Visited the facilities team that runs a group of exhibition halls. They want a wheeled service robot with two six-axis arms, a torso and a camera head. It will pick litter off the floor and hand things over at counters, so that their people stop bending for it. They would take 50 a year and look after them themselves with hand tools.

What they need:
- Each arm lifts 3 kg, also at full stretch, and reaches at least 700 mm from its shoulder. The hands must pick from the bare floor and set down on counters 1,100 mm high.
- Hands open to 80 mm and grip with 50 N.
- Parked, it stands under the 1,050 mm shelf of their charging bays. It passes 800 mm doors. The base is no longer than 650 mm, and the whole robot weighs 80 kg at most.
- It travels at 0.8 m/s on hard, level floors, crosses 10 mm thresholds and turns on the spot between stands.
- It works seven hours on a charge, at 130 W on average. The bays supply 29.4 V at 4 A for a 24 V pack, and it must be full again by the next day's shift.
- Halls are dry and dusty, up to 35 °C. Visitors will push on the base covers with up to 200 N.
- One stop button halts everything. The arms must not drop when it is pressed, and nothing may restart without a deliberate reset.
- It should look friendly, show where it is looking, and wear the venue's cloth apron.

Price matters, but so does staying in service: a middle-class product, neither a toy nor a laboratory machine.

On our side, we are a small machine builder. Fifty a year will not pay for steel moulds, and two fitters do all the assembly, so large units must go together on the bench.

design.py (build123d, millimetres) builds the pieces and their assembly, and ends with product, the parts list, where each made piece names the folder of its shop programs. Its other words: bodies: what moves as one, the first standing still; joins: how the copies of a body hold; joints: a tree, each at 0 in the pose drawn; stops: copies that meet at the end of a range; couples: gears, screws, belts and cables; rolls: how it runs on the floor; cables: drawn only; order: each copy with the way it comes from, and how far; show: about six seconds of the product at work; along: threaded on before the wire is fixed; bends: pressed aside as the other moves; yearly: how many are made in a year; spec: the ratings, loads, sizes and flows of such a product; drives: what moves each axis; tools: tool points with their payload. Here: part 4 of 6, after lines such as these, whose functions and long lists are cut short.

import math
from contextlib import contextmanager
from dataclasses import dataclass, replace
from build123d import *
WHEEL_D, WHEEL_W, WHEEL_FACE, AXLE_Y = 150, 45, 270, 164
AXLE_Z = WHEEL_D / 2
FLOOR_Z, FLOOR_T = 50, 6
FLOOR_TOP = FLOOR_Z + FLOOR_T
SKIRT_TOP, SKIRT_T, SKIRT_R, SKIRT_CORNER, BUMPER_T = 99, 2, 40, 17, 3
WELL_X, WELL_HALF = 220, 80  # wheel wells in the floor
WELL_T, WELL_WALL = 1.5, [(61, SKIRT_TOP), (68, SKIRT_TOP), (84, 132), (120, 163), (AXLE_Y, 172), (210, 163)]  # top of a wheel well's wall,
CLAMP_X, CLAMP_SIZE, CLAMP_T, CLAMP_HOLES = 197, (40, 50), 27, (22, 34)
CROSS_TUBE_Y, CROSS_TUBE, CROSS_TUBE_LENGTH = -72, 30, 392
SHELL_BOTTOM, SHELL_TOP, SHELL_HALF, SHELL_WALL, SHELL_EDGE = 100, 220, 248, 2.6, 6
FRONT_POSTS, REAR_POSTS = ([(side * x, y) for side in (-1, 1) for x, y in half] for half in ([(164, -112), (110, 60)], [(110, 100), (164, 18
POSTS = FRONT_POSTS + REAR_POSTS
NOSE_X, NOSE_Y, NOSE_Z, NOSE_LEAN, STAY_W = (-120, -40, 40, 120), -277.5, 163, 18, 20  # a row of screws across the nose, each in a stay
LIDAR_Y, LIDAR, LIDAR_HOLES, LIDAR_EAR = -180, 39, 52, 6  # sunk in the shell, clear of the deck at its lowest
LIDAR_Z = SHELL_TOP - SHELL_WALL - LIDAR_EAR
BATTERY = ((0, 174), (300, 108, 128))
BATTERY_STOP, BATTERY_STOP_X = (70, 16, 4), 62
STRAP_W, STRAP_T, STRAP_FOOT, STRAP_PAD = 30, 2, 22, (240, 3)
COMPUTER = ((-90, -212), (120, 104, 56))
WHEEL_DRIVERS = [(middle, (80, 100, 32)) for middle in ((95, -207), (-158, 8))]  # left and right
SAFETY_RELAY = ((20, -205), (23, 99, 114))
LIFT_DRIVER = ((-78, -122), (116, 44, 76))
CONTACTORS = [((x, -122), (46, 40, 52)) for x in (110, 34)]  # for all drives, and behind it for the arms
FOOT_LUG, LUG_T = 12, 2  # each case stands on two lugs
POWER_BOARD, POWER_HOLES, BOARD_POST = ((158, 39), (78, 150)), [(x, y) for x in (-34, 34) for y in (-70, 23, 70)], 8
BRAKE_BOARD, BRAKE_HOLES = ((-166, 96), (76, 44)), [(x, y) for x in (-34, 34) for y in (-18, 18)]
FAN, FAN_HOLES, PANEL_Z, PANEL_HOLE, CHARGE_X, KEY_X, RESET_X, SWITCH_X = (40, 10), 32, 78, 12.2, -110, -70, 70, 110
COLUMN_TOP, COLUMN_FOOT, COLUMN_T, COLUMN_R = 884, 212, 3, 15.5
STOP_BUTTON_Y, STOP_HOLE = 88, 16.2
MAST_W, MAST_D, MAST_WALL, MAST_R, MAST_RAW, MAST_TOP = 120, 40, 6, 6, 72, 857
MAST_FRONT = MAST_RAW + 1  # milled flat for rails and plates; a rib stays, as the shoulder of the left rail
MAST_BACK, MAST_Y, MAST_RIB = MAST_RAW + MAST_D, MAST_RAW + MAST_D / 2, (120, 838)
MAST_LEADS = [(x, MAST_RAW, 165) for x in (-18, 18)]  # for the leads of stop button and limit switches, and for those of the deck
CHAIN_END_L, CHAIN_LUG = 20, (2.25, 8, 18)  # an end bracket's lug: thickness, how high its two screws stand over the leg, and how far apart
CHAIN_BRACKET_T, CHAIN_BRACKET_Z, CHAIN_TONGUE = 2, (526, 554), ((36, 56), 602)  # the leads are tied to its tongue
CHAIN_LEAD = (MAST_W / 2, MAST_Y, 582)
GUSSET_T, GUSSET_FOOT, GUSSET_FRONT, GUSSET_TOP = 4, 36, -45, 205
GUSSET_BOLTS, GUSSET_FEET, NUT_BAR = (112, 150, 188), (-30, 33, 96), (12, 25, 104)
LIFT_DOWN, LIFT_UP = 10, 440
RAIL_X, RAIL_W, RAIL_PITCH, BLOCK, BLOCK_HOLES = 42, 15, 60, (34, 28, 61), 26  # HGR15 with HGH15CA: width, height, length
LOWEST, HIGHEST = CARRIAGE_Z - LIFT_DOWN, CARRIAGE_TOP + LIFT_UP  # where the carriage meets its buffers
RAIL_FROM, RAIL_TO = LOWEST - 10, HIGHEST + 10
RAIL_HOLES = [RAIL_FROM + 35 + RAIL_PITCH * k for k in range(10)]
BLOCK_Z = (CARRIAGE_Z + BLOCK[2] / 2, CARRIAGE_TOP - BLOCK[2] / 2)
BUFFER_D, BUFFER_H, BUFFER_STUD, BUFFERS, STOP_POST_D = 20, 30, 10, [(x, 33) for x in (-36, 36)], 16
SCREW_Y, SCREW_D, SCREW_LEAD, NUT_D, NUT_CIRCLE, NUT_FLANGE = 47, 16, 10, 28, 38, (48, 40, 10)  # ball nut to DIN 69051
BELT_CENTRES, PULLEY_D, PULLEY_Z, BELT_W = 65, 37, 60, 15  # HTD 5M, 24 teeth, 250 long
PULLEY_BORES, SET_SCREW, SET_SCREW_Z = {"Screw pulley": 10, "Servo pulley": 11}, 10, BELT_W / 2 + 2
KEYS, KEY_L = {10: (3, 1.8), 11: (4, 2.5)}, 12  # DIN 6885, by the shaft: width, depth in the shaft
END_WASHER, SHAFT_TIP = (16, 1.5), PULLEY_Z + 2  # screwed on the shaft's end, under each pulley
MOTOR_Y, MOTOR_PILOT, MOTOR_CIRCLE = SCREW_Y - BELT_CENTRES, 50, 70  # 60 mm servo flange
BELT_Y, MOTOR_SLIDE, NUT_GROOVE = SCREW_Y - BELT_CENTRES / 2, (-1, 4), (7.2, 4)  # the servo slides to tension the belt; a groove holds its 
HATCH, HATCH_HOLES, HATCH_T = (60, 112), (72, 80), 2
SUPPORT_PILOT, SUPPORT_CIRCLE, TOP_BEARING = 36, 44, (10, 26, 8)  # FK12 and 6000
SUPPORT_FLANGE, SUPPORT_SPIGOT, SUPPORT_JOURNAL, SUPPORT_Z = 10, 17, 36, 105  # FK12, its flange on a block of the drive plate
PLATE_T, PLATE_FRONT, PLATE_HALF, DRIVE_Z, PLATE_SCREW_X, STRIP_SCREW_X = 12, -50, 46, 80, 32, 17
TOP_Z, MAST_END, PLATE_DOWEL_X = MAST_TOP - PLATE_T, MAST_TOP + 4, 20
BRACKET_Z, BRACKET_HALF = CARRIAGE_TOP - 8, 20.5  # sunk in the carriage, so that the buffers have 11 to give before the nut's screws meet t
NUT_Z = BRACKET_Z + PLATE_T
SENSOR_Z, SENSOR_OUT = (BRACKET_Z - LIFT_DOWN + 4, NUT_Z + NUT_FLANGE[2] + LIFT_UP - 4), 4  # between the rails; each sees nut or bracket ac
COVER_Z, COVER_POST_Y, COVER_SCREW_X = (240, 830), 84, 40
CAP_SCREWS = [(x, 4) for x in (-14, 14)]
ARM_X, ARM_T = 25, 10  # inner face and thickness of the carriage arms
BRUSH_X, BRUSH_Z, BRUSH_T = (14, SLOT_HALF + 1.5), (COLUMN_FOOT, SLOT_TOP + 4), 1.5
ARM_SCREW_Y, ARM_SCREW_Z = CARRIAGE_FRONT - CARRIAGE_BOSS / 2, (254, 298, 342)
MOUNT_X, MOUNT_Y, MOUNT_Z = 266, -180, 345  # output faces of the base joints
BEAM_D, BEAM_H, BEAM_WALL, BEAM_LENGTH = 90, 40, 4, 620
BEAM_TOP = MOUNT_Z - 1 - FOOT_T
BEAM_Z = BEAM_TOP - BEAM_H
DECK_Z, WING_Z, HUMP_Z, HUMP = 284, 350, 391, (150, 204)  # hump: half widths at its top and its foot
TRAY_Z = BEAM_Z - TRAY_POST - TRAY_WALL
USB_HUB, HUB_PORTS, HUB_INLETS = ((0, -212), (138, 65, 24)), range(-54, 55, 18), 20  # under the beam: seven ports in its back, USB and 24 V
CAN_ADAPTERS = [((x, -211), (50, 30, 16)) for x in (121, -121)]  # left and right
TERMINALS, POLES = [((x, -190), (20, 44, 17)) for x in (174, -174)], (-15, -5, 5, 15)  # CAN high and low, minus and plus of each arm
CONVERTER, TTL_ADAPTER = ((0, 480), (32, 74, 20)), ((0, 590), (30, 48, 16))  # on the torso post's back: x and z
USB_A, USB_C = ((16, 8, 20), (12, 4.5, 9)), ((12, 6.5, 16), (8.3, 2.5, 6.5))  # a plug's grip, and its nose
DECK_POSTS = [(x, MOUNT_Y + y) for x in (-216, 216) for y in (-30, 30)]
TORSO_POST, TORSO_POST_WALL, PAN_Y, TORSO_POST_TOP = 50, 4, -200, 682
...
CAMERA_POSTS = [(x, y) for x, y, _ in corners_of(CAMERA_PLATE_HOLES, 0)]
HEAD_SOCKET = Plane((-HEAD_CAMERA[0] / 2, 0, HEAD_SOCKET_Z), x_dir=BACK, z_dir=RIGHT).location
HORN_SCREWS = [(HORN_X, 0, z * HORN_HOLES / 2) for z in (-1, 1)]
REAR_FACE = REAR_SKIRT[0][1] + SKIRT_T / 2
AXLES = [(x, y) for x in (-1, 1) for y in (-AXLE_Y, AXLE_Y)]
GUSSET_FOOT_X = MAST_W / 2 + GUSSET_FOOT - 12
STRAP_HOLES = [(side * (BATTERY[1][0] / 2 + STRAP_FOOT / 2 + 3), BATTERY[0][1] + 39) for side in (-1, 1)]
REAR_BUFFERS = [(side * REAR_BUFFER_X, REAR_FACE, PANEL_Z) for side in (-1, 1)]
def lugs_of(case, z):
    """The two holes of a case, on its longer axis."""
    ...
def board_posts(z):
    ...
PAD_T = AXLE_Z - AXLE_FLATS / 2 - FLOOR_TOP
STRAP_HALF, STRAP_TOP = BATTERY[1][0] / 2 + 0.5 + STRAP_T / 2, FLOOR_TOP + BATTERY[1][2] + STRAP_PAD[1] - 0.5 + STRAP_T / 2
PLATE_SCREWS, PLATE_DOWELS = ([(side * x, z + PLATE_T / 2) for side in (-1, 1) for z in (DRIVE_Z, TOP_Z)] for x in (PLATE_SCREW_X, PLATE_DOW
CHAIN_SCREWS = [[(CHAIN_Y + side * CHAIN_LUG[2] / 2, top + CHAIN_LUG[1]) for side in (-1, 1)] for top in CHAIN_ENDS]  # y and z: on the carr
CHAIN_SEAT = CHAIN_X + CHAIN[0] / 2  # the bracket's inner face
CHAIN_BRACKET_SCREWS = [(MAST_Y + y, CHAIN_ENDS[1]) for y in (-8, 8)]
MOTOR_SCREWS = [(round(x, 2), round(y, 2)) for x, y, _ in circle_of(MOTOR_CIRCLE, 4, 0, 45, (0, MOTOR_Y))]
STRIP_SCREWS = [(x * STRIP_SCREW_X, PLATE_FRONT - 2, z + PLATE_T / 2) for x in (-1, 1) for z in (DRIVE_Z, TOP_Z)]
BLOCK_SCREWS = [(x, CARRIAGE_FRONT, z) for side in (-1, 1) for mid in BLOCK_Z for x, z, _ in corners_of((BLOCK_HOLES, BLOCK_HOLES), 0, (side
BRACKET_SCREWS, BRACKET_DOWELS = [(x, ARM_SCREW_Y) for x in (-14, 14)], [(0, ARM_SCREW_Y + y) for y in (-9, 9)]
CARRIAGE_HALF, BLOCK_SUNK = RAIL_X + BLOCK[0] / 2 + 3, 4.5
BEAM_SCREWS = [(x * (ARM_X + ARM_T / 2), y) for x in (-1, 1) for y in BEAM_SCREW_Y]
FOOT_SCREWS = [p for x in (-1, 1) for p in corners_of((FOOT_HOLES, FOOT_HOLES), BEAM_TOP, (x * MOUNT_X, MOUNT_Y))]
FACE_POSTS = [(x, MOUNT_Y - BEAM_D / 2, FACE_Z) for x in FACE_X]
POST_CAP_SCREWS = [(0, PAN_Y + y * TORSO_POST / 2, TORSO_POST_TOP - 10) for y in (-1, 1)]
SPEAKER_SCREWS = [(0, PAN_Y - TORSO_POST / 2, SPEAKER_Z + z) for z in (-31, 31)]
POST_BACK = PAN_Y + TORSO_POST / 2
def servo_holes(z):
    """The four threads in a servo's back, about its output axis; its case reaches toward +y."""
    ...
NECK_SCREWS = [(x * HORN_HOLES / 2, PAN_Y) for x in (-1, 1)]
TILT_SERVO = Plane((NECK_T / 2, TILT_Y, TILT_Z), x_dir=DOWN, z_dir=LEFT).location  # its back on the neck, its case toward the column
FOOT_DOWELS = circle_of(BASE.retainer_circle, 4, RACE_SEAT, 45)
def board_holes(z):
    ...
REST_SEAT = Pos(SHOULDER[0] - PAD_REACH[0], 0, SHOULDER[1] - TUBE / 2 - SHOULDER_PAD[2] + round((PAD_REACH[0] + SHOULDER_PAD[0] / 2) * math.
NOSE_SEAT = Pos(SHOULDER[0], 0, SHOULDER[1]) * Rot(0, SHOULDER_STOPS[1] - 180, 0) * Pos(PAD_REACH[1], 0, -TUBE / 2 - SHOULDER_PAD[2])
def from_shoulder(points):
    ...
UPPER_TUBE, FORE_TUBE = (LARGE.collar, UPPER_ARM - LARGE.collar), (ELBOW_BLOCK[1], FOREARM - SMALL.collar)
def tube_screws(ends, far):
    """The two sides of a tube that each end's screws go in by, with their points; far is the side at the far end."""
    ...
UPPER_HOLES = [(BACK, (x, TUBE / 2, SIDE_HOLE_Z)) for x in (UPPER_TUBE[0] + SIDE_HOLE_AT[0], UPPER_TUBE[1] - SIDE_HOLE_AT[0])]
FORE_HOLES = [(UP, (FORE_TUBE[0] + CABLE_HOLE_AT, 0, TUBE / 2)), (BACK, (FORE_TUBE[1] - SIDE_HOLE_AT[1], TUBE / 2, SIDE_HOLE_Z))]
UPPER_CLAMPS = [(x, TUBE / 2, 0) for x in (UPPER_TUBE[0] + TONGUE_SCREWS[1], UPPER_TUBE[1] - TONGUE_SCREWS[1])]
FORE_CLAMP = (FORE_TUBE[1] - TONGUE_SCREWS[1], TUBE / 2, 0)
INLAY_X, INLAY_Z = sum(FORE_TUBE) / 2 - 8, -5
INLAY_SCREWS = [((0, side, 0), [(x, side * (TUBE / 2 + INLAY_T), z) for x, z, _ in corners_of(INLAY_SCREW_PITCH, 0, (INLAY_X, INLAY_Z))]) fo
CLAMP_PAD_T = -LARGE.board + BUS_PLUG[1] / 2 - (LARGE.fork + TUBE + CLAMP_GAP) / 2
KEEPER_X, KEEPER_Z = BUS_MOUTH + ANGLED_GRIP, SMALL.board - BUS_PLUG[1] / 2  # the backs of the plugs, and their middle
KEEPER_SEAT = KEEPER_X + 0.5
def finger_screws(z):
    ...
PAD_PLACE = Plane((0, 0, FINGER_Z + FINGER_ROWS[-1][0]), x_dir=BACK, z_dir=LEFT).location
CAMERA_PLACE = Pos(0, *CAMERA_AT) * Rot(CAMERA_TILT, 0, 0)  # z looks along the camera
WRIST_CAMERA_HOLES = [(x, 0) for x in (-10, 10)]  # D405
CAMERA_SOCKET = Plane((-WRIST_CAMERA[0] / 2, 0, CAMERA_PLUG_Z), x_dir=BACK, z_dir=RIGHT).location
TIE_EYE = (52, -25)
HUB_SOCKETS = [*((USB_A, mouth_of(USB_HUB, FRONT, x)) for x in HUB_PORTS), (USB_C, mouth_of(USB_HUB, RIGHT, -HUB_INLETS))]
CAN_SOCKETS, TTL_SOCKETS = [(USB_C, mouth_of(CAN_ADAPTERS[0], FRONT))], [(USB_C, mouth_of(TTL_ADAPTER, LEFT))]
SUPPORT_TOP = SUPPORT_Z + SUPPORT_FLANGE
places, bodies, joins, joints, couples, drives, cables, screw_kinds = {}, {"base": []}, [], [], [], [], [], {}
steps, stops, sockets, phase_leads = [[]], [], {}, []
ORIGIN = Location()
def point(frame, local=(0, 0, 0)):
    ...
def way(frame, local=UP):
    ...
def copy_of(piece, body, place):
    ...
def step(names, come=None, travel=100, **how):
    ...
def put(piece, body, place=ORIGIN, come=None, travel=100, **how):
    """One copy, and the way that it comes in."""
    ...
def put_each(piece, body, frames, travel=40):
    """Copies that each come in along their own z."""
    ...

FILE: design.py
def put_unit(parts, come=None, travel=100):
    """The parts of a bought unit, each (piece, body, place), in one step."""
    step(names := [copy_of(*part) for part in parts], come, travel)
    return names


def screws(kind, d, length, body, frame, normal, points, clear=6):
    """Cap or button screws whose heads bear at points."""
    screw_kinds[piece := f"{kind} screw M{d}x{length}"] = (kind, d, length)
    return put_each(piece, body, [frame * at for at in facing(normal, points)], length + clear)


def inserts(host, body, frame, normal, points):
    join(host, put_each("Insert M3", body, [frame * at for at in facing(normal, points)], 10), "press")  # knurled and set hot


def grommets(kind, host, body, frame, normal, points):
    join(host, put_each(f"{kind} grommet", body, [frame * at for at in facing(normal, points)], 12), "snap")


def dowels(d, host, body, frame, points):
    join(host, put_each(f"Dowel {d}", body, [frame * Pos(p) for p in points], 35), "press")


def join(name, others, how):
    joins.extend([other, name, how] for other in ([others] if isinstance(others, str) else others))


@contextmanager
def group(name, come=None, travel=100, **how):
    """Built aside, then fitted as one."""
    steps.append([])
    yield
    inner = steps.pop()
    steps[-1].append({"group": name, "steps": inner})
    step([f"@{name}"], come, travel, **how)


def hinge(name, on, moves, frame, axis=UP, limits=None):
    joints.append({"name": name, "type": "hinge", "on": on, "moves": moves, "at": point(frame), "axis": way(frame, axis), **({"range": list(limits)} if limits else {})})


def slide(name, on, moves, frame, axis, limits):
    joints.append({"name": name, "type": "slide", "on": on, "moves": moves, "at": point(frame), "axis": way(frame, axis), "range": list(limits)})


def socket_places(j):
    """The mouths of a joint's two bus sockets, z outward."""
    return [Plane((BUS_MOUTH, side * BUS_Y, j.board - BUS_PLUG[1] / 2), x_dir=BACK, z_dir=LEFT).location for side in (-1, 1)]


def phase_place(j):
    """The mouth of the motor's socket, under the middle of the board, z outward."""
    return Plane((PHASE_POLES[1], -PHASE_MOUTH, j.board - PHASE_PLUG[1] / 2), x_dir=RIGHT, z_dir=BACK).location


def fit_joint(name, gears, sense, case, output, housing, cover, front=None, turn=0, limit=math.inf):
    """Builds one joint, and gives its housing and its retainer. case and output are (body, frame); sense is 1 if the joint's angle turns the output about +z in its case.

    turn is the angle from the case's x to the window for the plugs."""
    (fixed, frame), (moving, out), rotor, j, ratio = case, output, f"{name} rotor", GEARS[gears][0], RATIOS[gears]
    at, motor = frame * Rot(0, 0, turn), LARGE if j.name == "Large" else SMALL
    inside, up, down, size = at * Pos(0, 0, j.gear_floor - motor.gear_floor), way(at), way(at, DOWN), j.name
    bearing = "Base" if j is BASE else size
    shell = put(housing, fixed, at)
    if j is BASE:
        dowels(3, shell, fixed, at, FOOT_DOWELS)
    with group(f"{name} shaft", up, 80):
        shaft = put(f"{size} shaft", rotor, inside)
        for z, come in ((j.spigot_end + 1, down), (j.gear_floor - ROTOR_BEARING[2], up)):
            inner, outer = put_unit([("Rotor bearing inner", rotor, at * Pos(0, 0, z)), ("Rotor bearing outer", fixed, at * Pos(0, 0, z))], come, 20)
            join(shaft, inner, "glue")
            join(shell, outer, "glue")
    stator, bowl = put_unit([(f"{size} stator", fixed, inside), (f"{size} rotor", rotor, inside)], down, 45)
    join(shell, stator, "glue")
    join(shaft, bowl, "glue")
    join(shaft, put("Sensor magnet", rotor, at * Pos(0, 0, j.shaft_end - MAGNET[1]), down, 20), "glue")
    _, sun, carrier = put_unit([(f"{gears} ring gear", fixed, at), (f"{gears} sun", rotor, at), (f"{gears} planet carrier", moving, out)], up, 45)
    join(shaft, sun, "glue")
    put_unit([(f"{bearing} output bearing inner", moving, out), (f"{bearing} output bearing outer", fixed, at)], up, 25)
    put(f"{size} disc", moving, out, up, 15)
    if front:
        front = put(front, fixed, frame, up, 30)
        screws("Cap", 2.5, 8, fixed, frame, UP, j.retainer_holes(-3.5))
    with group(f"{name} cover", down, 20):
        lid = put(cover, fixed, at)
        if motor is LARGE:
            join(lid, put("Thermal pad", fixed, at * Pos(0, 0, j.board - THERMAL_GAP), up, 15), "glue")
        with group(f"{name} board", up, 20):
            board = put("Driver board", fixed, at * Pos(0, 0, j.board) * Rot(0, 0, -90))
            sockets[name] = [(put("Bus socket", fixed, at * mouth, down, 10), fixed, at * mouth) for mouth in socket_places(j)]
            phases = put("Phase socket", fixed, at * phase_place(j), down, 10)
            join(board, [phases, *(socket for socket, *_ in sockets[name])], "solder")
            plug_way = [way(at, (0, PLUG_NOSE + 0.5, 0)), way(at, (0, 0, -8))]  # laid on the board in front of its socket, then pushed home
            join(phases, put("Phase plug", fixed, at * phase_place(j), path=plug_way), "press")  # on the stator's wires, which let board and cover lie beside the housing
        screws("Cap", 2, 6, fixed, at, UP, board_holes(j.board + BOARD_T))
    screws("Button", 2.5, 8, fixed, at, DOWN, j.cover_holes(j.back))
    phase_leads.append((fixed, at, j))
    hinge(rotor, fixed, rotor, at)
    couples.append({"follows": rotor, "drive": name, "ratio": sense * round(ratio, 3), "between": [sun, carrier], "unit": True})
    rated, peak = (min(round(torque * ratio * GEARING, 1), limit) for torque in j.torque)
    drives.append({"joint": name, "by": [stator, bowl], "rated": rated, "peak": peak, "speed": 180 if motor is LARGE else 300, "brake": False})
    return shell, front


def plug_in(joint, pieces=("Bus plug", "Bus plug")):
    """Pushed into a finished joint from outside; their sprung contacts grip."""
    for piece, (socket, body, mouth) in zip(pieces, sockets[joint]):
        join(socket, put(piece, body, mouth, way(mouth), 20), "press")


def clamp_leads(body, frame, at, pad):
    """On a tube's side, once the plugs are in; with its pad, it takes the place of a screw of the tube."""
    seat = frame * Plane(at, x_dir=LEFT, z_dir=BACK).location
    if pad:
        put("Clamp pad", body, seat, way(seat), 20)
    put("Lead clamp", body, seat := seat * Pos(0, 0, CLAMP_PAD_T * pad), way(seat), 20)
    screws("Button", 4, 25 if pad else 16, body, seat, UP, [(0, 0, LEAD_CLAMP[2])])


def keep_plugs(joint, sides):
    """The keeper over a wrist joint's plugs, and the ties of the leads on these sides."""
    _, body, mouth = sockets[joint][0]
    at = mouth * socket_places(SMALL)[0].inverse()
    keeper = put("Plug keeper", body, at, way(at, LEFT), 15)
    screws("Button", 3, 12, body, at, LEFT, [(KEEPER_SEAT, y, z) for y, z in KEEPER_SCREWS])
    join(keeper, [put("Cable tie", body, at * Pos(KEEPER_X - BUS_LEAD / 2, side * TIE_Y, KEEPER_Z), in_place="tied") for side in sides], "tie")


def stop(joint, angles, *between):
    stops.extend({"joint": joint, "at": angle, "between": list(between)} for angle in angles)


def past(limit, now=0):
    """Where a joint that turns by limit each way meets its lug."""
    return [side * (limit + STOP_PAST) - now for side in (-1, 1)]


def output_screws(j, body, frame, thick):
    screws("Button", j.bolt, 16, body, frame, UP, j.output_holes(thick))


def sideways(frame, j, flip=1):
    """A fork's own frame: z = 0 on the driven cheek's inner face."""
    return frame * Plane((0, -j.fork / 2, 0), x_dir=(flip, 0, 0), z_dir=FRONT).location


FORWARD = Plane((0, 0, 0), x_dir=BACK, z_dir=LEFT).location  # z along a link
DOWNWARD = Plane((0, 0, 0), x_dir=LEFT, z_dir=DOWN).location


class Arm:

    def __init__(self, side):
        q1, q2, q3, q4, q5, q6, self.opening = POSE[side]
        self.side, self.hand_side = side, 1 if side == "left" else -1
        self.mount = Pos(MOUNT_X * self.hand_side, MOUNT_Y, MOUNT_Z) * Rot(0, 0, -90)
        self.shoulder = self.mount * Rot(0, 0, q1)
        self.j2 = self.shoulder * Pos(SHOULDER[0], 0, SHOULDER[1])
        self.upper = self.j2 * Rot(0, q2 - 180, 0)
        self.j3 = self.upper * Pos(UPPER_ARM, 0, 0)
        self.fore = self.j3 * Rot(0, 180 - FOLD - q3, 0)
        self.j4 = self.fore * Pos(FOREARM, 0, ELBOW_OFFSET)
        self.wrist = self.j4 * Rot(0, q4, 0)
        self.j5 = self.wrist * Pos(WRIST, 0, 0)
        self.roll = self.j5 * Rot(0, 0, q5)
        self.j6 = self.roll * Pos(FLANGE, 0, 0) * FORWARD
        self.hand = self.j6 * Rot(0, 0, q6)
        self.grip = self.hand * Pos(0, 0, TOOL_GAP - SMALL.back)
        self.pinion = self.grip * Rot(0, 0, -math.degrees(self.opening / 2 / PINION_R))
        links = ["carriage", *(self(link) for link in ("shoulder", "upper arm", "forearm", "wrist", "roll bracket", "hand"))]
        axes = ((self.mount, UP), (self.j2, BACK), (self.j3, FRONT), (self.j4, BACK), (self.j5, UP), (self.j6, UP))
        for k, ((frame, axis), (low, high), q) in enumerate(zip(axes, RANGES, POSE[side])):
            hinge(self(f"J{k + 1}"), links[k], links[k + 1], frame, axis, (low - q, high - q))

    def __call__(self, name):
        return f"{self.side} {name}"


def fit_idle_cheek(piece, j, body, frame, drum_body):
    """The cheek with its bearing, on the stub of a joint's cover."""
    at = frame * Pos(0, 0, -j.fork)
    with group(f"{body} idle cheek", way(frame, DOWN), 12):
        plate = put(piece, body, at)
        _, outer = put_unit([("Idle bearing inner", drum_body, at), ("Idle bearing outer", body, at)], way(frame), 15)
    join(plate, outer, "glue")


def cheek_screws(j, body, frame, points, driven):
    screws("Button", j.bolt, 2 * j.cheek, body, frame, UP if driven else DOWN, at_height(points, j.cheek if driven else -j.fork - j.cheek))


def tube_end_screws(body, frame, ends, far, but=()):
    for out, points in tube_screws(ends, far):
        screws("Button", 4, 8, body, frame, out, [p for p in points if tuple(p) not in but])


def tube_grommets(tube, body, frame, cable_holes):
    for out, middle in cable_holes:
        grommets("Tube", tube, body, frame, out, [middle])


def fit_gripper(arm):
    hand, at, ahead = arm("hand"), arm.grip, way(arm.grip)
    fit_joint(arm("grip"), "Small", -1, (hand, at), (arm("pinion"), arm.pinion), "Gripper housing", "Wrist cover", "Gripper plate", 90, GRIP_TORQUE)
    pinion = put("Pinion", arm("pinion"), arm.pinion, ahead, 20)
    output_screws(SMALL, arm("pinion"), arm.pinion, PINION_T)
    travel = (-arm.opening / 2, STROKE - arm.opening / 2)
    hinge(arm("grip"), hand, arm("pinion"), at, DOWN, [math.degrees(s / PINION_R) for s in travel])
    sides = [(arm(f"finger {k + 1}"), at * Rot(0, 0, 180 * k) * Pos(arm.opening / 2, 0, 0)) for k in range(2)]
    _, *sliders = put_unit([("Finger rail", hand, at * Pos(0, 0, WING_RISE)), *(("Finger slider", body, frame * Pos(SLIDER_X, 0, WING_RISE)) for body, frame in sides)], ahead, 30)
    screws("Cap", 3, 10, hand, at, UP, [(x, 0, WING_RISE + 3) for x in GUIDE_HOLES])
    if arm.opening:  # the sliders are pushed together to reach the rail's screws
        steps[-1][-1]["aside"] = {slider: way(frame, (-arm.opening / 2, 0, 0)) for slider, (_, frame) in zip(sliders, sides)}
    for body, frame in sides:
        with group(body, way(frame, BACK), 50):
            finger = put("Finger", body, frame)
            rack = put("Rack", body, frame, way(at, DOWN), 20)
            screws("Cap", 3, 16, body, frame, UP, [(x, RACK_SCREW_Y, RACK[2] + 10) for x in RACK_SCREWS])
            join(finger, put("Finger pad", body, frame * PAD_PLACE, way(frame, RIGHT), 20), "glue")
        screws("Cap", 3, 8, body, frame, UP, finger_screws(FINGER_Z + FINGER_FLOOR))
        slide(body, hand, body, frame * Pos(SLIDER_X, 0, WING_RISE), LEFT, travel)
        couples.append({"follows": body, "drive": arm("grip"), "ratio": math.radians(PINION_R), "between": [rack, pinion]})
    with group(arm("camera"), way(at, DOWN), 20):
        mount = put("Camera mount", hand, at)
        inserts(mount, hand, at, UP, at_height(CAMERA_SCREWS, -DISC_T))
        camera = put("Wrist camera", hand, at * CAMERA_PLACE, way(at * CAMERA_PLACE), 30)
        screws("Button", 3, 8, hand, at * CAMERA_PLACE, DOWN, at_height(WRIST_CAMERA_HOLES, -4))
        sockets[arm("camera")] = [(camera, hand, at * CAMERA_PLACE * CAMERA_SOCKET)]
    screws("Button", 3, 10, hand, at, UP, at_height(CAMERA_SCREWS, -1))


def fit_wrist(arm):
    wrist, roll, hand = arm("wrist"), arm("roll bracket"), arm("hand")
    yaw, turned_yaw = (frame * Pos(0, 0, YAW_Z) * DOWNWARD for frame in (arm.j5, arm.roll))
    _, mount = fit_joint(arm("J5"), "Yaw", -1, (wrist, yaw), (roll, turned_yaw), "Wrist housing", "Wrist cover", "Yaw mount", 180)
    join(f"Wrist cover-{len(places['Wrist cover'])}", put("Cable clip", wrist, yaw * Pos(0, 0, SMALL.back) * DOWNWARD, way(arm.j5), 20), "glue")
    dowels(3, mount, wrist, sideways(arm.wrist, WRIST_PITCH), at_height(YAW_DOWELS, REBATE))
    bracket = put("Roll bracket", roll, arm.j6, way(yaw), 30)
    output_screws(SMALL, roll, turned_yaw, ROLL_LEG[1])
    with group(arm("J6"), way(arm.j6, DOWN), 100):
        fit_joint(arm("J6"), "Small", 1, (roll, arm.j6), (hand, arm.hand), "Wrist housing", "Wrist cover", turn=-90)
    screws("Cap", 2.5, 8, roll, arm.j6, UP, SMALL.retainer_holes(-3.5))
    stop(arm("J6"), past(RANGES[5][1], POSE[arm.side][5]), put("Tool plate", hand, arm.hand, way(arm.hand), 30), bracket)
    output_screws(SMALL, hand, arm.hand, TOOL_T)
    with group(arm("gripper"), way(arm.hand), 30):
        fit_gripper(arm)
    screws("Cap", 3, 12, hand, arm.hand, DOWN, at_height(TOOL_SCREWS, 3.5))


def fit_arm(arm):
    """From the shoulder's driven cheek to the fingers, on the bench; gives the upper arm's tube."""
    shoulder, upper, fore, wrist = (arm(link) for link in ("shoulder", "upper arm", "forearm", "wrist"))
    j2, j3, j4, tube = sideways(arm.j2, LARGE), sideways(arm.fore, LARGE), sideways(arm.wrist, WRIST_PITCH), arm.fore * Pos(0, 0, ELBOW_OFFSET)
    tube_grommets(upper_arm := put("Upper arm", upper, arm.upper), upper, arm.upper, UPPER_HOLES)
    with group(arm("J2"), way(arm.upper, RIGHT), 40):
        near, _ = fit_joint(arm("J2"), "Shoulder", 1, (upper, sideways(arm.upper, LARGE)), (shoulder, j2), "Arm housing", "Arm cover", "Large retainer")
    with group(arm("J3"), way(arm.upper, LEFT), 40):
        far, _ = fit_joint(arm("J3"), "Large", 1, (upper, sideways(arm.j3, LARGE, -1)), (fore, j3), "Arm housing", "Arm cover", "Large retainer")
    join(upper_arm, [near, far], "glue")
    tube_end_screws(upper, arm.upper, UPPER_TUBE, BACK, UPPER_CLAMPS)
    put("Shoulder drive cheek", shoulder, j2, way(j2), 30)
    output_screws(LARGE, shoulder, j2, LARGE.cheek)
    put("Elbow drive cheek", fore, j3, way(j3), 30)
    output_screws(LARGE, fore, j3, LARGE.cheek)
    with group(fore, way(j3, DOWN), 100):
        forearm = put("Forearm", fore, tube)
        tube_grommets(forearm, fore, tube, FORE_HOLES)
        dowels(4, near := put("Elbow block", fore, arm.fore, way(tube, RIGHT), 40), fore, j3, at_height(ELBOW_DOWELS, REBATE))
        with group(arm("J4"), way(tube, LEFT), 40):
            far, _ = fit_joint(arm("J4"), "Pitch", -1, (fore, sideways(arm.j4, WRIST_PITCH, -1)), (wrist, j4), "Pitch housing", "Pitch cover", "Small retainer")
        join(forearm, [near, far], "glue")
        tube_end_screws(fore, tube, FORE_TUBE, UP)
        for out, points in INLAY_SCREWS:
            put_each("Forearm inlay", fore, [tube * Plane((INLAY_X, out[1] * TUBE / 2, INLAY_Z), x_dir=LEFT, z_dir=out).location], 20)
            screws("Button", 3, 4, fore, tube, out, points)
    cheek_screws(LARGE, fore, j3, ELBOW_SCREWS, True)
    fit_idle_cheek("Elbow idle cheek", LARGE, fore, j3, upper)
    cheek_screws(LARGE, fore, j3, ELBOW_SCREWS, False)
    put("Wrist drive cheek", wrist, j4, way(j4), 30)
    output_screws(SMALL, wrist, j4, SMALL.cheek)
    with group(wrist, way(j4, DOWN), 150):
        fit_wrist(arm)
    cheek_screws(WRIST_PITCH, wrist, j4, YAW_SCREWS, True)
    fit_idle_cheek("Wrist idle cheek", WRIST_PITCH, wrist, j4, fore)
    cheek_screws(WRIST_PITCH, wrist, j4, YAW_SCREWS, False)
    return upper_arm


def fit_chassis():
    floor = put("Floor plate", "base")
    front = put("Front skirt", "base", ORIGIN, UP)
    join(floor, [front, put("Rear skirt", "base", ORIGIN, UP), *(put("Side skirt", "base", Rot(0, 0, a), UP) for a in (0, 180))], "weld")
    join(floor, put("Cross tube", "base", Pos(0, CROSS_TUBE_Y, FLOOR_TOP + CROSS_TUBE / 2), UP), "weld")
    stop_y = [BATTERY[0][1] + y * (BATTERY[1][1] / 2 + 1 + BATTERY_STOP[2] / 2) for y in (-1, 1)]
    join(floor, [put("Battery stop", "base", Pos(x * BATTERY_STOP_X, y, FLOOR_TOP) * Rot(90, 0, 0), UP) for x in (-1, 1) for y in stop_y], "weld")
    for end, place in (("Front", Rot(0, 0, 180)), ("Rear", ORIGIN)):
        join(floor, [put(f"{end} well wall", "base", Pos(x * (WELL_X - WELL_T / 2), 0, 0) * place, UP) for x in (-1, 1)], "weld")
    join(floor, [put("Nose stay", "base", Pos(x, 0, 0), UP) for x in NOSE_X], "weld")
    join(front, put("Bumper", "base", ORIGIN, FRONT), "glue")
    for x, y in AXLES:
        name = f"{'front' if y < 0 else 'rear'} {'left' if x > 0 else 'right'} wheel"
        hub, pad = Plane((x * (WHEEL_FACE - WHEEL_W), y, AXLE_Z), x_dir=BACK, z_dir=(x, 0, 0)).location, Pos(x * CLAMP_X, y, FLOOR_TOP)
        put("Axle pad", "base", pad, UP)
        stator, _, rotor, tyre = put_unit([("Hub stator", "base", hub), ("Hub brake", "base", hub), ("Hub rotor", name, hub), ("Tyre", name, hub)], (x, 0, 0))
        put("Axle clamp", "base", pad * Pos(0, 0, PAD_T), UP)
        screws("Cap", 6, 45, "base", pad, UP, corners_of(CLAMP_HOLES, PAD_T + CLAMP_T))
        hinge(name, "base", name, Pos(x * WHEEL_FACE, y, AXLE_Z), LEFT)
        drives.append({"joint": name, "by": [stator, rotor], "rated": 5, "peak": 12, "speed": 780, "brake": True})
        wheels.append([name, tyre])


def fit_electrics():
    wall = lambda x: Plane((x, REAR_FACE, PANEL_Z), x_dir=LEFT, z_dir=BACK).location
    put("Fan", "base", wall(0) * Pos(0, 0, -SKIRT_T) * Rot(180, 0, 0), UP)
    screws("Button", 3, 18, "base", wall(0), UP, corners_of((FAN_HOLES, FAN_HOLES), 0))
    put_each("Lock nut M3", "base", [wall(0) * at for at in facing(DOWN, corners_of((FAN_HOLES, FAN_HOLES), -SKIRT_T - FAN[1]))], 10)
    for piece, x in (("Charge socket", CHARGE_X), ("Brake key switch", KEY_X), ("Reset button", RESET_X), ("Main switch", SWITCH_X)):
        put(piece, "base", wall(x), BACK, 30)
        put("Socket nut", "base", wall(x) * Pos(0, 0, -SKIRT_T - 3), FRONT, 16)
    put_each("Rear buffer", "base", facing(BACK, REAR_BUFFERS), 15)
    put_each("Lock nut M6", "base", facing(FRONT, [(x, y - SKIRT_T, z) for x, y, z in REAR_BUFFERS]), 12)
    for piece, case in (("Computer", COMPUTER), *(("Wheel driver", case) for case in WHEEL_DRIVERS), ("Lift driver", LIFT_DRIVER), *(("Contactor", case) for case in CONTACTORS), ("Safety relay", SAFETY_RELAY)):
        put(piece, "base", Pos(*case[0], FLOOR_TOP), UP)
        screws("Button", 4, 8, "base", ORIGIN, UP, lugs_of(case, FLOOR_TOP + LUG_T))
    put_each("Board post", "base", facing(UP, board_posts(FLOOR_TOP)))
    for piece, (middle, _) in (("Power board", POWER_BOARD), ("Brake board", BRAKE_BOARD)):
        put(piece, "base", Pos(*middle, FLOOR_TOP + BOARD_POST), UP)
    screws("Button", 3, 6, "base", ORIGIN, UP, board_posts(FLOOR_TOP + BOARD_POST + BOARD_T))


def fit_mast():
    """Rails, carriage, ball screw and servo, on the bench."""
    upright = lambda x, z: Plane((x, MAST_FRONT, z), x_dir=UP, z_dir=FRONT).location
    plate_top, axis = DRIVE_Z + PLATE_T, Pos(0, SCREW_Y, 0)
    mast = put("Mast", "base")
    grommets("Mast", mast, "base", ORIGIN, FRONT, MAST_LEADS)
    grommets("Mast", mast, "base", ORIGIN, LEFT, [CHAIN_LEAD])

    def fix_plate(plate, z):
        """Its dowels are driven in from behind, through the mast."""
        here = lambda points, y: [(x, y, high) for x, high in points if high == z + PLATE_T / 2]
        join(plate, put_each("Dowel 4", "base", facing(BACK, here(PLATE_DOWELS, MAST_FRONT)), 55), "press")
        screws("Cap", 6, 16, "base", ORIGIN, BACK, here(PLATE_SCREWS, MAST_RAW + MAST_WALL))

    for x in (-RAIL_X, RAIL_X):
        put("Lift rail", "base", upright(x, (RAIL_FROM + RAIL_TO) / 2), FRONT)
        screws("Cap", 4, 16, "base", ORIGIN, FRONT, [(x, MAST_FRONT - RAIL_W + 5, z) for z in RAIL_HOLES])
        put_unit([("Lift block", "carriage", upright(x, z)) for z in BLOCK_Z], UP, 600)
    for piece in ("Limit switch", "Switch nut"):
        put_each(piece, "base", facing(FRONT, [(0, MAST_RAW, z) for z in SENSOR_Z]))
    carriage = put("Carriage", "carriage", ORIGIN, FRONT)
    screws("Cap", 4, 16, "carriage", Pos(0, BLOCK_SUNK, 0), FRONT, BLOCK_SCREWS)
    with group("lift drive", FRONT, 150):
        plate = put("Drive plate", "base")
        _, rings = put_unit([("Screw support", "base", axis * Pos(0, 0, SUPPORT_Z)), ("Screw support rings", "ball screw", axis * Pos(0, 0, SUPPORT_Z))], UP, 40)
        screws("Cap", 4, 20, "base", axis, UP, circle_of(SUPPORT_CIRCLE, 4, SUPPORT_TOP, 45))
        case, rotor = put_unit([(piece, body, Pos(0, MOTOR_Y, plate_top)) for piece, body in (("Lift servo", "base"), ("Lift servo rotor", "lift rotor"))], UP, 50)
        put_each("Nut M4", "base", [Pos(x, y, DRIVE_Z + NUT_GROOVE[1]) * Rot(180, 0, 90) for x, y in MOTOR_SCREWS], 10)
        screws("Cap", 4, 20, "base", ORIGIN, UP, at_height(MOTOR_SCREWS, plate_top + 7))
        put_each("Stop post", "base", [Pos(x, y, plate_top) for x, y in BUFFERS])
        screws("Cap", 6, 20, "base", ORIGIN, DOWN, at_height(BUFFERS, DRIVE_Z))
        put_each("Buffer", "base", facing(UP, at_height(BUFFERS, LOWEST - BUFFER_H)), 15)
    fix_plate(plate, DRIVE_Z)
    dowels(4, carriage, "carriage", ORIGIN, at_height(BRACKET_DOWELS, BRACKET_Z))
    put("Nut bracket", "carriage", ORIGIN, UP, 30)
    screws("Cap", 6, 25, "carriage", ORIGIN, UP, at_height(BRACKET_SCREWS, NUT_Z))
    shaft, nut = put_unit([("Ball screw", "ball screw", axis), ("Ball nut", "carriage", axis * Pos(0, 0, NUT_Z))], UP, 820)
    join(shaft, rings, "press")  # a close fit, held by the support's own lock nut
    screws("Cap", 5, 20, "carriage", axis, UP, circle_of(NUT_CIRCLE, 4, NUT_Z + NUT_FLANGE[2], 45))  # drawn tight once the top plate is on, with the carriage run up near it
    inner, _ = put_unit([("Top bearing inner", "ball screw", axis * Pos(0, 0, TOP_Z + 0.5)), ("Top bearing outer", "base", axis * Pos(0, 0, TOP_Z + 0.5))], UP, 30)
    join(shaft, inner, "glue")
    with group("top plate", UP, 45):
        plate = put("Top plate", "base")
        put_each("Buffer", "base", facing(DOWN, at_height(BUFFERS, TOP_Z)), 15)
    fix_plate(plate, TOP_Z)
    put("Chain bracket", "base", ORIGIN, LEFT, 40)
    screws("Button", 4, 8, "base", ORIGIN, LEFT, [(MAST_W / 2 + CHAIN_BRACKET_T, y, z) for y, z in CHAIN_BRACKET_SCREWS])
    pulleys = []
    for (piece, bore), body, y in zip(PULLEY_BORES.items(), ("ball screw", "lift rotor"), (SCREW_Y, MOTOR_Y)):
        (wide, sunk), tip = KEYS[bore], Pos(0, y, SHAFT_TIP)
        put(f"Key {wide}", body, tip, LEFT, 6)
        pulleys.append(put(piece, body, Pos(0, y, PULLEY_Z), DOWN, 30))
        put("End washer", body, tip, DOWN, 10)
        screws("Button", 4, 10, body, tip, DOWN, [(0, 0, -END_WASHER[1])])
        put_each("Set screw", body, facing(LEFT, [(bore / 2 - sunk + wide + SET_SCREW, y, PULLEY_Z + SET_SCREW_Z)]), 20)
    belt = put("Belt", "base", Pos(0, BELT_Y, PULLEY_Z + 2), in_place="wound")  # an endless belt, laid on with the servo slid back
    strip = put("Slot strip", "base", ORIGIN, FRONT)
    screws("Button", 3, 8, "base", ORIGIN, FRONT, STRIP_SCREWS)
    join(strip, [put("Brush strip", "base", Pos(0, PLATE_FRONT - 2 - BRUSH_T / 2, 0) * Rot(0, 0, turn), FRONT, 20) for turn in (180, 0)], "glue")
    for piece, side in (("Left gusset", 1), ("Right gusset", -1)):
        put("Nut bar", "base", Pos(side * (MAST_W / 2 - MAST_WALL - NUT_BAR[0] / 2), MAST_Y, GUSSET_BOLTS[1]), DOWN, 160)
        put(piece, "base", ORIGIN, (side, 0, 0))
        screws("Cap", 8, 20, "base", ORIGIN, (side, 0, 0), [(side * (MAST_W / 2 + GUSSET_T), MAST_Y, z) for z in GUSSET_BOLTS])
    slide("lift", "base", "carriage", Pos(0, SCREW_Y, NUT_Z), UP, (-LIFT_DOWN, LIFT_UP))
    stop("lift", [-LIFT_DOWN], carriage, "Buffer-1")
    stop("lift", [LIFT_UP], carriage, "Buffer-3")
    hinge("ball screw", "base", "ball screw", axis * Pos(0, 0, SUPPORT_Z))
    hinge("lift rotor", "base", "lift rotor", Pos(0, MOTOR_Y, plate_top))
    couples.append({"follows": "ball screw", "drive": "lift", "ratio": -360 / SCREW_LEAD, "between": [shaft, nut], "unit": True})
    couples.append({"follows": "lift rotor", "drive": "ball screw", "between": pulleys[::-1], "belt": belt})
    drives.append({"joint": "lift", "by": [case, rotor], "rated": 360, "peak": 1000, "speed": 100, "brake": True})  # 0.64 N m on a lead of 10


UNDER_BEAM = lambda x, y: Pos(x, y, BEAM_Z) * Rot(180, 0, 0)
ON_POST = lambda x, z: Pos(x, POST_BACK, z) * Rot(-90, 0, 0)


def fit_unit(piece, case, seat, usb_sockets=()):
    """An electric unit of the deck on its two lugs, with its plugs."""
    unit = put(piece, "carriage", frame := seat(*case[0]), way(frame), 40)
    screws("Button", 4, 6, "carriage", frame, UP, lugs_of(((0, 0), case[1]), LUG_T))
    for usb, mouth in usb_sockets:
        join(unit, put("USB-A plug" if usb is USB_A else "USB-C plug", "carriage", frame * mouth, way(frame * mouth), 12), "press")

def fit_deck(arms):
    """Beam, carriage arms, torso post and base joints between cover and tray, on the bench."""
    put("Beam", "carriage")
    for x in (-1, 1):
        put("Carriage arm", "carriage", Pos(x * (ARM_X + ARM_T / 2), 0, 0), UP)
    screws("Cap", 5, 16, "carriage", ORIGIN, DOWN, at_height(BEAM_SCREWS, BEAM_TOP - BEAM_WALL))
    fit_unit("USB hub", USB_HUB, UNDER_BEAM, HUB_SOCKETS)
    for adapter, terminals in zip(CAN_ADAPTERS, TERMINALS):
        fit_unit("CAN adapter", adapter, UNDER_BEAM, CAN_SOCKETS)
        fit_unit("Terminal block", terminals, UNDER_BEAM)
    put("Torso post", "carriage", ORIGIN, UP)
    screws("Cap", 6, 80, "carriage", ORIGIN, LEFT, [(ARM_X + ARM_T, y, z) for y, z in POST_BOLTS])
    put_each("Lock nut M6", "carriage", facing(RIGHT, [(-ARM_X - ARM_T, y, z) for y, z in POST_BOLTS]))
    for arm in arms:
        with group(arm("J1"), UP):
            fit_joint(arm("J1"), "Base", 1, ("carriage", arm.mount), (arm("shoulder"), arm.shoulder), "Base housing", "Base cover", "Arm foot", -90 * arm.hand_side)
        plug_in(arm("J1"))
    screws("Cap", 6, 12, "carriage", ORIGIN, DOWN, at_height(FOOT_SCREWS, BEAM_TOP - BEAM_WALL))
    put_each("Deck post", "carriage", facing(UP, at_height(DECK_POSTS, BEAM_TOP)))
    put_each("Tray post", "carriage", facing(DOWN, at_height(DECK_POSTS, BEAM_Z)))
    put_each("Face post", "carriage", [Plane(point, x_dir=LEFT, z_dir=FRONT).location for point in FACE_POSTS])
    grommets("Tube", put("Deck cover", "carriage", ORIGIN, UP, 460), "carriage", ORIGIN, LEAD_WAY, ARM_LEADS)
    screws("Button", 4, 8, "carriage", ORIGIN, UP, at_height(DECK_POSTS, WING_Z))
    screws("Button", 3, 8, "carriage", ORIGIN, FRONT, FACE_SCREWS)
    put("Deck tray", "carriage", ORIGIN, DOWN)
    screws("Button", 4, 8, "carriage", ORIGIN, DOWN, at_height(DECK_POSTS, TRAY_Z))


def fit_column():
    for side in (-1, 1):
        put_each("Cover post", "base", facing((side, 0, 0), [(side * MAST_W / 2, COVER_POST_Y, z) for z in COVER_Z]))
    put("Column front", "base", ORIGIN, UP, 700)
    for side in (-1, 1):
        screws("Button", 4, 8, "base", ORIGIN, (side, 0, 0), [(side * COLUMN_SIDE, COVER_POST_Y, z) for z in COVER_Z])
    put("Column rear", "base", ORIGIN, UP, 700)
    screws("Button", 4, 8, "base", ORIGIN, BACK, [(x * COVER_SCREW_X, MAST_BACK + COLUMN_T, z) for x in (-1, 1) for z in COVER_Z])
    with group("column cap", UP):
        put("Column cap", "base")
        put("Stop button", "base", Pos(0, STOP_BUTTON_Y, COLUMN_TOP), UP)
        put("Button nut", "base", Pos(0, STOP_BUTTON_Y, COLUMN_TOP - 3 - 4), DOWN, 40)
    screws("Cap", 4, 16, "base", ORIGIN, UP, at_height(CAP_SCREWS, MAST_TOP + 6))


HEAD_DRIVE = {"rated": 0.8, "peak": 2, "speed": 90}  # a fifth of the servo's stall torque, and its current limit


def fit_torso():
    top = Pos(0, PAN_Y, TORSO_POST_TOP)
    with group("pan servo", UP, 40):
        cap = put("Post cap", "carriage", top)
        for side in (-1, 1):
            inserts(cap, "carriage", top, (0, side, 0), [(0, side * POST_PLUG / 2, -10)])
        servo = put_unit([(piece, body, top * Pos(0, 0, POST_CAP_T)) for piece, body in (("Head servo", "carriage"), ("Head servo horn", "neck"))], UP, 30)
        screws("Cap", 2.5, 8, "carriage", top, DOWN, servo_holes(2.5))
    for side, at in zip((-1, 1), POST_CAP_SCREWS):
        screws("Button", 3, 10, "carriage", ORIGIN, (0, side, 0), [at])
    hinge("head pan", "carriage", "neck", Pos(0, PAN_Y, NECK_Z), UP, (-PAN_RANGE, PAN_RANGE))
    stop("head pan", past(PAN_RANGE), "Neck-1", "Chest-1")
    drives.append({"joint": "head pan", "by": servo, **HEAD_DRIVE})
    fit_unit("Converter", CONVERTER, ON_POST)
    fit_unit("TTL adapter", TTL_ADAPTER, ON_POST, TTL_SOCKETS)
    put("Speaker", "carriage", Plane((0, PAN_Y - TORSO_POST / 2, SPEAKER_Z), x_dir=LEFT, z_dir=FRONT).location, FRONT)
    screws("Button", 3, 6, "carriage", Pos(0, -2, 0), FRONT, SPEAKER_SCREWS)
    for piece, place, heights, travel in (("Torso", LEANING, TORSO_SCREW_Z, 400), ("Chest", ORIGIN, [CHEST_SCREW_Z], 100)):
        put(piece, "carriage", place, UP, travel)
        for side in (-1, 1):
            screws("Button", 4, 8, "carriage", ORIGIN, (side, 0, 0), [(side * (TORSO_POST / 2 + 4.1), PAN_Y, z) for z in heights])
    tapes = [put("Apron tape", "carriage", LEANING * Pos(0, 0, z), in_place="tied") for z in TAPE_Z]
    joins.extend([tape, cover, "tie"] for tape, cover in zip(tapes, ("Torso-1", "Chest-1")))
    join(put("Apron", "carriage", LEANING, FRONT, 200), tapes, "sew")


def fit_head():
    head = Pos(0, TILT_Y, TILT_Z)
    with group("neck", UP):
        inserts(put("Neck", "neck"), "neck", head, RIGHT, [(PIVOT_X, 0, 0)])
        servo = put_unit([("Head servo", "neck", TILT_SERVO), ("Head servo horn", "head", TILT_SERVO)], LEFT, 30)
        screws("Cap", 2.5, 10, "neck", TILT_SERVO, DOWN, servo_holes(4 - NECK_T))
    screws("Cap", 2, 20, "neck", ORIGIN, UP, at_height(NECK_SCREWS, NECK_Z + NECK_FLOOR))
    hinge("head tilt", "neck", "head", head, LEFT, (-20 - GAZE, 70 - GAZE))
    drives.append({"joint": "head tilt", "by": servo, **HEAD_DRIVE})
    with group("head rear", tuple(-FACE_WAY), 120):
        inserts(put("Head rear", "head", head), "head", head * FACE, UP, at_height(HEAD_SCREWS, HEAD_SPLIT))
    screws("Cap", 2, 6, "head", head * Pos(HORN_FLOOR, 0, 0), LEFT, HORN_SCREWS)
    put_each("Pivot sleeve", "neck", [head * at for at in facing(RIGHT, [(PIVOT_X, 0, 0)])], 15)
    screws("Cap", 3, 14, "neck", head, RIGHT, [(PIVOT_X - PIVOT_SLEEVE[1], 0, 0)])
    face, back = head * FACE, way(head * FACE, DOWN)
    with group("head front", path=[list(FACE_WAY * 8), [0, -120, 0]]):
        front = put("Head front", "head", head)
        inserts(front, "head", face, DOWN, at_height(CAMERA_POSTS, CAMERA_BACK))
        join(front, put("Visor", "head", face * Pos(0, 0, HEAD_FACE - VISOR[2]), way(face), 20), "glue")
        with group("head camera", back, 50):
            put("Camera plate", "head", face * Pos(0, 0, CAMERA_BACK))
            camera, mouth = put("Head camera", "head", face * Pos(0, 0, CAMERA_BACK), way(face), 20), face * Pos(0, 0, CAMERA_BACK) * HEAD_SOCKET
            join(camera, put("Head camera plug", "head", mouth, way(mouth), 12), "press")
            screws("Button", 3, 5, "head", face, DOWN, at_height(HEAD_CAMERA_HOLES, CAMERA_BACK - 2))
        screws("Button", 3, 8, "head", face, DOWN, at_height(CAMERA_POSTS, CAMERA_BACK - 2))
    screws("Cap", 3, 12, "head", face, UP, at_height(HEAD_SCREWS, HEAD_SPLIT + 6))


wheels = []
left, right = arms = Arm("left"), Arm("right")


def fit_robot():
    fit_chassis()
    fit_electrics()
    with group("mast", UP, 200):
        fit_mast()
    screws("Cap", 6, 10, "base", ORIGIN, UP, [(x * GUSSET_FOOT_X, y, FLOOR_TOP + GUSSET_T) for x in (-1, 1) for y in GUSSET_FEET], 150)
    put("Hatch cover", "base", Pos(0, BELT_Y, FLOOR_Z), DOWN, 20)
    screws("Button", 4, 8, "base", ORIGIN, DOWN, corners_of(HATCH_HOLES, FLOOR_Z - HATCH_T, (0, BELT_Y)))
    put_each("Shell post", "base", [Pos(x, y, FLOOR_TOP) for x, y in POSTS], 200)
    screws("Button", 5, 16, "base", ORIGIN, DOWN, at_height(POSTS, FLOOR_Z))
    with group("base shell", path=[[0, 0, 170], [0, -400, 0]]):
        put("Base shell", "base")
        put("Lidar", "base", Pos(0, LIDAR_Y, LIDAR_Z), DOWN, 40)
        screws("Button", 3, 8, "base", ORIGIN, UP, [(x * LIDAR_HOLES / 2, LIDAR_Y, SHELL_TOP) for x in (-1, 1)])
    screws("Button", 4, 12, "base", ORIGIN, UP, at_height(FRONT_POSTS, SHELL_TOP))
    screws("Button", 3, 8, "base", ORIGIN, NOSE_WAY, NOSE_SCREWS)
    with group("deck", FRONT, 350):
        fit_deck(arms)
    for side in (-1, 1):
        screws("Cap", 6, 25, "carriage", ORIGIN, (side, 0, 0), [(side * (ARM_X + ARM_T), ARM_SCREW_Y, z) for z in ARM_SCREW_Z])
    step([copy_of("Energy chain", "base", ORIGIN), copy_of("Chain end", "carriage", ORIGIN)], in_place="threaded")  # under both carriage arms
    for body, x, length, points in zip(("carriage", "base"), (-ARM_X - ARM_T, CHAIN_SEAT), (10, 5), CHAIN_SCREWS):
        screws("Button", 3, length, body, ORIGIN, RIGHT, [(x - CHAIN_LUG[0], y, z) for y, z in points])
    fit_column()
    fit_torso()
    fit_head()
    for k, arm in enumerate(arms):
        (q1, q2, *_), shoulder, j2 = POSE[arm.side], arm("shoulder"), sideways(arm.j2, LARGE)
        with group(shoulder, UP, 40):
            dowels(4, base := put("Shoulder base", shoulder, arm.shoulder), shoulder, j2, at_height(from_shoulder(SHOULDER_DOWELS), REBATE))
            join(base, pads := put_each("Shoulder pad", shoulder, [arm.shoulder * REST_SEAT, arm.shoulder * NOSE_SEAT], 20), "glue")
        stop(arm("J1"), past(RANGES[0][1], q1), base, f"Arm foot-{k + 1}")
        output_screws(LARGE, shoulder, arm.shoulder, LARGE.cheek)
        with group(arm("arm"), path=[way(j2, (0, 0, 7)), [0, 0, 60]]):  # let down beside the base, then pushed on its dowels
            tube = fit_arm(arm)
        for angle, pad in zip(SHOULDER_STOPS, pads):
            stop(arm("J2"), [angle - q2], tube, pad)
        cheek_screws(LARGE, shoulder, j2, from_shoulder(SHOULDER_SCREWS), True)
        fit_idle_cheek("Shoulder idle cheek", LARGE, shoulder, j2, arm("upper arm"))
        cheek_screws(LARGE, shoulder, j2, from_shoulder(SHOULDER_SCREWS), False)
        for joint in ("J2", "J3", "J4"):
            plug_in(arm(joint))
        for at in UPPER_CLAMPS:
            clamp_leads(arm("upper arm"), arm.upper, at, True)
        clamp_leads(arm("forearm"), arm.fore * Pos(0, 0, ELBOW_OFFSET), FORE_CLAMP, False)
        for joint, last, sides in (("J5", "Left angled plug", (-1, 1)), ("J6", "Left angled plug", (-1, 1)), ("grip", "End plug", (-1,))):
            plug_in(arm(joint), ("Right angled plug", last))
            keep_plugs(arm(joint), sides)
        plug_in(arm("camera"), ["Camera plug"])
    put("Battery", "base", Pos(*BATTERY[0], FLOOR_TOP), UP, 200)
    with group("battery strap", UP, 200):
        join(put("Battery strap", "base"), put("Strap pad", "base", Pos(0, STRAP_HOLES[0][1], STRAP_TOP - STRAP_T / 2), DOWN, 150), "glue")
    screws("Button", 5, 8, "base", ORIGIN, UP, at_height(STRAP_HOLES, FLOOR_TOP + STRAP_T))
    put("Rear shell", "base", path=[[0, 0, 130], [0, 250, 0]])
    screws("Button", 4, 12, "base", ORIGIN, UP, at_height(REAR_POSTS, SHELL_TOP))


fit_robot()


# ================================================================ cables
# Each lead is tied behind its grommets, at both ends of the energy chain, and along its way through base and deck.
# These ties, and the plugs inside the base, are not drawn
def cable(d, *stations, finish="black rubber"):
    """Each station is (body, frame, points); a point of six numbers also gives the cable's direction there."""
    spots = [(body, Vector(point(frame, p[:3])), Vector(way(frame, p[3:])) if len(p) > 3 else None) for body, frame, points in stations for p in points]
    through = []
    for k, (body, here, along) in enumerate(spots):
        before, after = spots[max(k - 1, 0)][1], spots[min(k + 1, len(spots) - 1)][1]
        along = along or sum((v.normalized() for v in (here - before, after - here) if v.length), Vector())
        through.append([body, [round(v, 2) for v in here], [round(v, 3) for v in along.normalized()]])
    cables.append({"d": d, "finish": finish, "through": through})


def laid(d, *corners):
    """Straight runs from corner to corner, joined by bends."""
    spots = [Vector(p) for p in corners]
    ways = [(b - a).normalized() for a, b in zip(spots, spots[1:])]
    points = [(spots[0], ways[0])]
    for corner, before, after in zip(spots[1:], ways, ways[1:]):
        half, radius = math.radians(before.get_angle(after)) / 2, CABLE_BEND * d
        crown = corner + (after - before).normalized() * radius * (1 / math.cos(half) - 1), (before + after).normalized()
        points += [(corner - before * radius * math.tan(half), before), *[crown] * (half > 0.4), (corner + after * radius * math.tan(half), after)]
    points.append((spots[-1], ways[-1]))
    return [(*p, *along) for k, (p, along) in enumerate(points) if not k or (p - points[k - 1][0]).dot(along) > 0.5]


def at_plug(name, k, sense, held=0, back=False):
    """A lead's end in the boot of a straight plug, how far on its clamp lets it go, and whether it turns back there; sense is 1 where it leaves, and -1 where it arrives."""
    (_, body, mouth), boot, radius = sockets[name][k], BUS_GRIP + BUS_BOOT, CABLE_BEND * BUS_LEAD
    bend = [(0, radius * (math.cos(t) - 1), boot + held + radius * math.sin(t), 0, -sense * math.sin(t), sense * math.cos(t)) for t in map(math.radians, (45, 90, 135, 180))]
    return body, mouth, ([(0, 0, boot + out, 0, 0, sense) for out in sorted({0, held})] + bend * back)[::sense]


def at_keeper(name, k, sense):
    """The same in an angled plug, and on to the tip of the keeper's wing."""
    (_, body, mouth), side = sockets[name][k], 2 * k - 1
    return body, mouth, [(side * out, 0, ANGLED_GRIP - BUS_LEAD / 2, side * sense, 0, 0) for out in (ANGLED_BOOT, KEEPER_WING - BUS_Y)[::sense]]


def wire_motor(body, frame, j):
    """The three phase wires, drawn as one: over the rotor's rim, down the groove, and in a service loop of 80 round the board's rim to their plug"""
    over, out, (x, y, under) = j.motor_floor - PHASE_WIRE / 2, -j.room / 2 - 1.5, phase_place(j).position
    rim = circle_of(BOARD_D + 0.4, 12, under, 135)[3::-1]
    cable(PHASE_WIRE, (body, frame, laid(PHASE_WIRE, circle_of(j.stator - 4, 1, over, 240)[0], (1, out, over), (1, out, under), *rim, (x, BOARD_D / 2 - 1, under), (x, y + PHASE_GRIP, under))))


USB_Z, USB_BACK = BEAM_Z - USB_HUB[1][2] / 2, USB_HUB[0][1] + USB_HUB[1][1] / 2 + USB_A[0][2]  # where the leads leave the hub's plugs
TERMINAL_Z = BEAM_Z - TERMINALS[0][1][2] / 2


def pole(side, k, face=-1):
    """Of an arm's terminal block: on its inner face, or with 1 on its outer."""
    (x, y), (wide, *_) = TERMINALS[side < 0]
    return x + side * face * wide / 2, y + POLES[k], TERMINAL_Z


def wire_deck(side):
    """An arm's CAN adapter between the hub and its terminals, and its lead from there to the base joint."""
    run = lambda d, *corners: cable(d, ("carriage", ORIGIN, laid(d, *corners)))
    ((x, y), (_, deep, high)), port, (inner, can, _), (outer, *_) = CAN_ADAPTERS[side < 0], side * HUB_PORTS[-1], pole(side, 0), pole(side, 0, 1)
    z = BEAM_Z - high / 2
    run(3, (port, USB_BACK, USB_Z), (port, -146, USB_Z), (x, -146, z), (x, y + deep / 2 + USB_C[0][2], z))
    run(3, (x, y - deep / 2, z), (x, -240, z), (side * 151, -240, z), (side * 151, can, TERMINAL_Z), (inner, can, TERMINAL_Z))
    cable(BUS_LEAD, ("carriage", ORIGIN, [(outer, MOUNT_Y - BUS_Y, TERMINAL_Z, side, 0, 0)]), at_plug(f"{'left' if side > 0 else 'right'} J1", int(side > 0), -1))


def wire_arm(arm):
    """Power and CAN go from board to board, with a loop at the side of each joint and a clamp or a tie at both of its ends; the camera's lead follows them.

    The loops lie beside the cheeks and drums, so that the folded arm doesn't pinch them and none hangs under the hand."""
    side, (x, y, z) = arm.hand_side, ARM_LEADS[arm.side == "right"]
    frames = {"shoulder": arm.shoulder, "upper arm": arm.upper, "forearm": arm.fore * Pos(0, 0, ELBOW_OFFSET), "wrist": arm.wrist, "roll bracket": arm.roll, "hand": arm.grip}
    shoulder, upper, fore, wrist, roll, hand = (lambda *points, link=link: (arm(link), frames[link], points) for link in frames)
    loop = ROLL_LOOP[arm.side]
    wall, main, thin = TUBE / 2, 2, -3  # the two leads lie side by side in a hole
    u0, u1, f0, f1 = (middle[0] for _, middle in UPPER_HOLES + FORE_HOLES)
    side_in = lambda at, k: [(at - 1, wall - 0.5, SIDE_HOLE_Z + k, 1, -0.8, 0), (at + 34, 6, SIDE_HOLE_Z + k, *LEFT)]
    side_out = lambda at, k: [(at - 34, 6, SIDE_HOLE_Z + k, *LEFT), (at + 1, wall - 0.5, SIDE_HOLE_Z + k, 1, 0.8, 0)]
    back_in = lambda at, k: [(at, k, wall, 0.4, 0, -1), (at + 28, k, 0, *LEFT)]
    held = lambda j: j.collar + TONGUE_SCREWS[1] + LEAD_CLAMP[0] / 2 - BUS_MOUTH - BUS_GRIP - BUS_BOOT
    leave, arrive = (lambda joint, j, back=False, sense=sense: at_plug(arm(joint), int(sense > 0), sense, held(j), back) for sense in (1, -1))
    plug, out = (side * (MOUNT_X - BUS_MOUTH - BUS_GRIP - BUS_BOOT), MOUNT_Y + BUS_Y, MOUNT_Z + BASE.board - BUS_PLUG[1] / 2), x + side * main
    in_deck = laid(BUS_LEAD, plug, (side * 198, *plug[1:]), (side * 198, -126, 282), (out, -129, z), (out, y + 23, z), (out + 25 * (side > 0), y + 23, z + 19))
    cable(BUS_LEAD, ("carriage", ORIGIN, in_deck), shoulder((-79, 42, 49), (-42, 56, 69)), upper((-20, 56, -26)), arrive("J2", LARGE, back=True))
    cable(BUS_LEAD, leave("J2", LARGE), upper(*side_in(u0, main), *side_out(u1, main)), arrive("J3", LARGE))
    cable(BUS_LEAD, leave("J3", LARGE, back=True), upper((239, 58, -9)), fore((-22, 48, -14), (-25, 39, 12), (-10, 22, 34), (22, 6, 39), *back_in(f0, main), *side_out(f1, main)), arrive("J4", WRIST_PITCH))
    cable(BUS_LEAD, leave("J4", WRIST_PITCH, back=True), fore((229, 47, -10)), wrist((21, 41, 15), (35, 52, 74)), at_keeper(arm("J5"), 1, -1))
    cable(BUS_LEAD, at_keeper(arm("J5"), 0, 1), wrist((45, -48, 83), (70, -53, 68)), roll((41, -52, 21), (38, -53, -22), (-4, -50, -31)), at_keeper(arm("J6"), 0, -1))
    cable(BUS_LEAD, at_keeper(arm("J6"), 1, 1), roll((-7, loop - 3, -32), (30, loop, -36), (56, loop - 5, -26)), hand((62, 18, -36)), at_keeper(arm("grip"), 0, -1))
    port, out = side * HUB_PORTS[-2], x + side * thin
    in_deck = laid(3, (port, USB_BACK, USB_Z), (port, -124, USB_Z), (side * 60, -124, USB_Z), (side * 170, -124, z + 4), (out, -121, z + 2), (out, y + 15, z + 2), (out, y + 15, z + 14))
    clip = [(WRIST, end * CLIP[0] / 2, YAW_Z - SMALL.back + CLIP[2] / 2, *FRONT) for end in (1, -1)]
    cable(3, ("carriage", ORIGIN, in_deck), shoulder((-71, 33, 39), (-30, 47, 57)),
          upper((-1, 48, -35), (61, 40, -3), *side_in(u0, thin), *side_out(u1, thin), (208, 42, -6), (238, 47, -9)),
          fore((-26, 46, -20), (-26, 30, 16), (-6, 5, 35), (27, -4, 36), *back_in(f0, thin), *side_out(f1, thin), (197, 35, 2), (227, 39, 6)),
          wrist((6, 39, 34), (40, 43, 95), *clip, (76, -22, 99)), roll((64, -45, 114)),
          hand((-39, 36, -55), (-24, 25, -43), (-CAMERA_TAB[0] / 2 - 2, TIE_EYE[0] - 2, TIE_EYE[1], 0, 1, 1), (-37, 55, 3), (-65, 72, -4)), at_plug(arm("camera"), 0, -1))
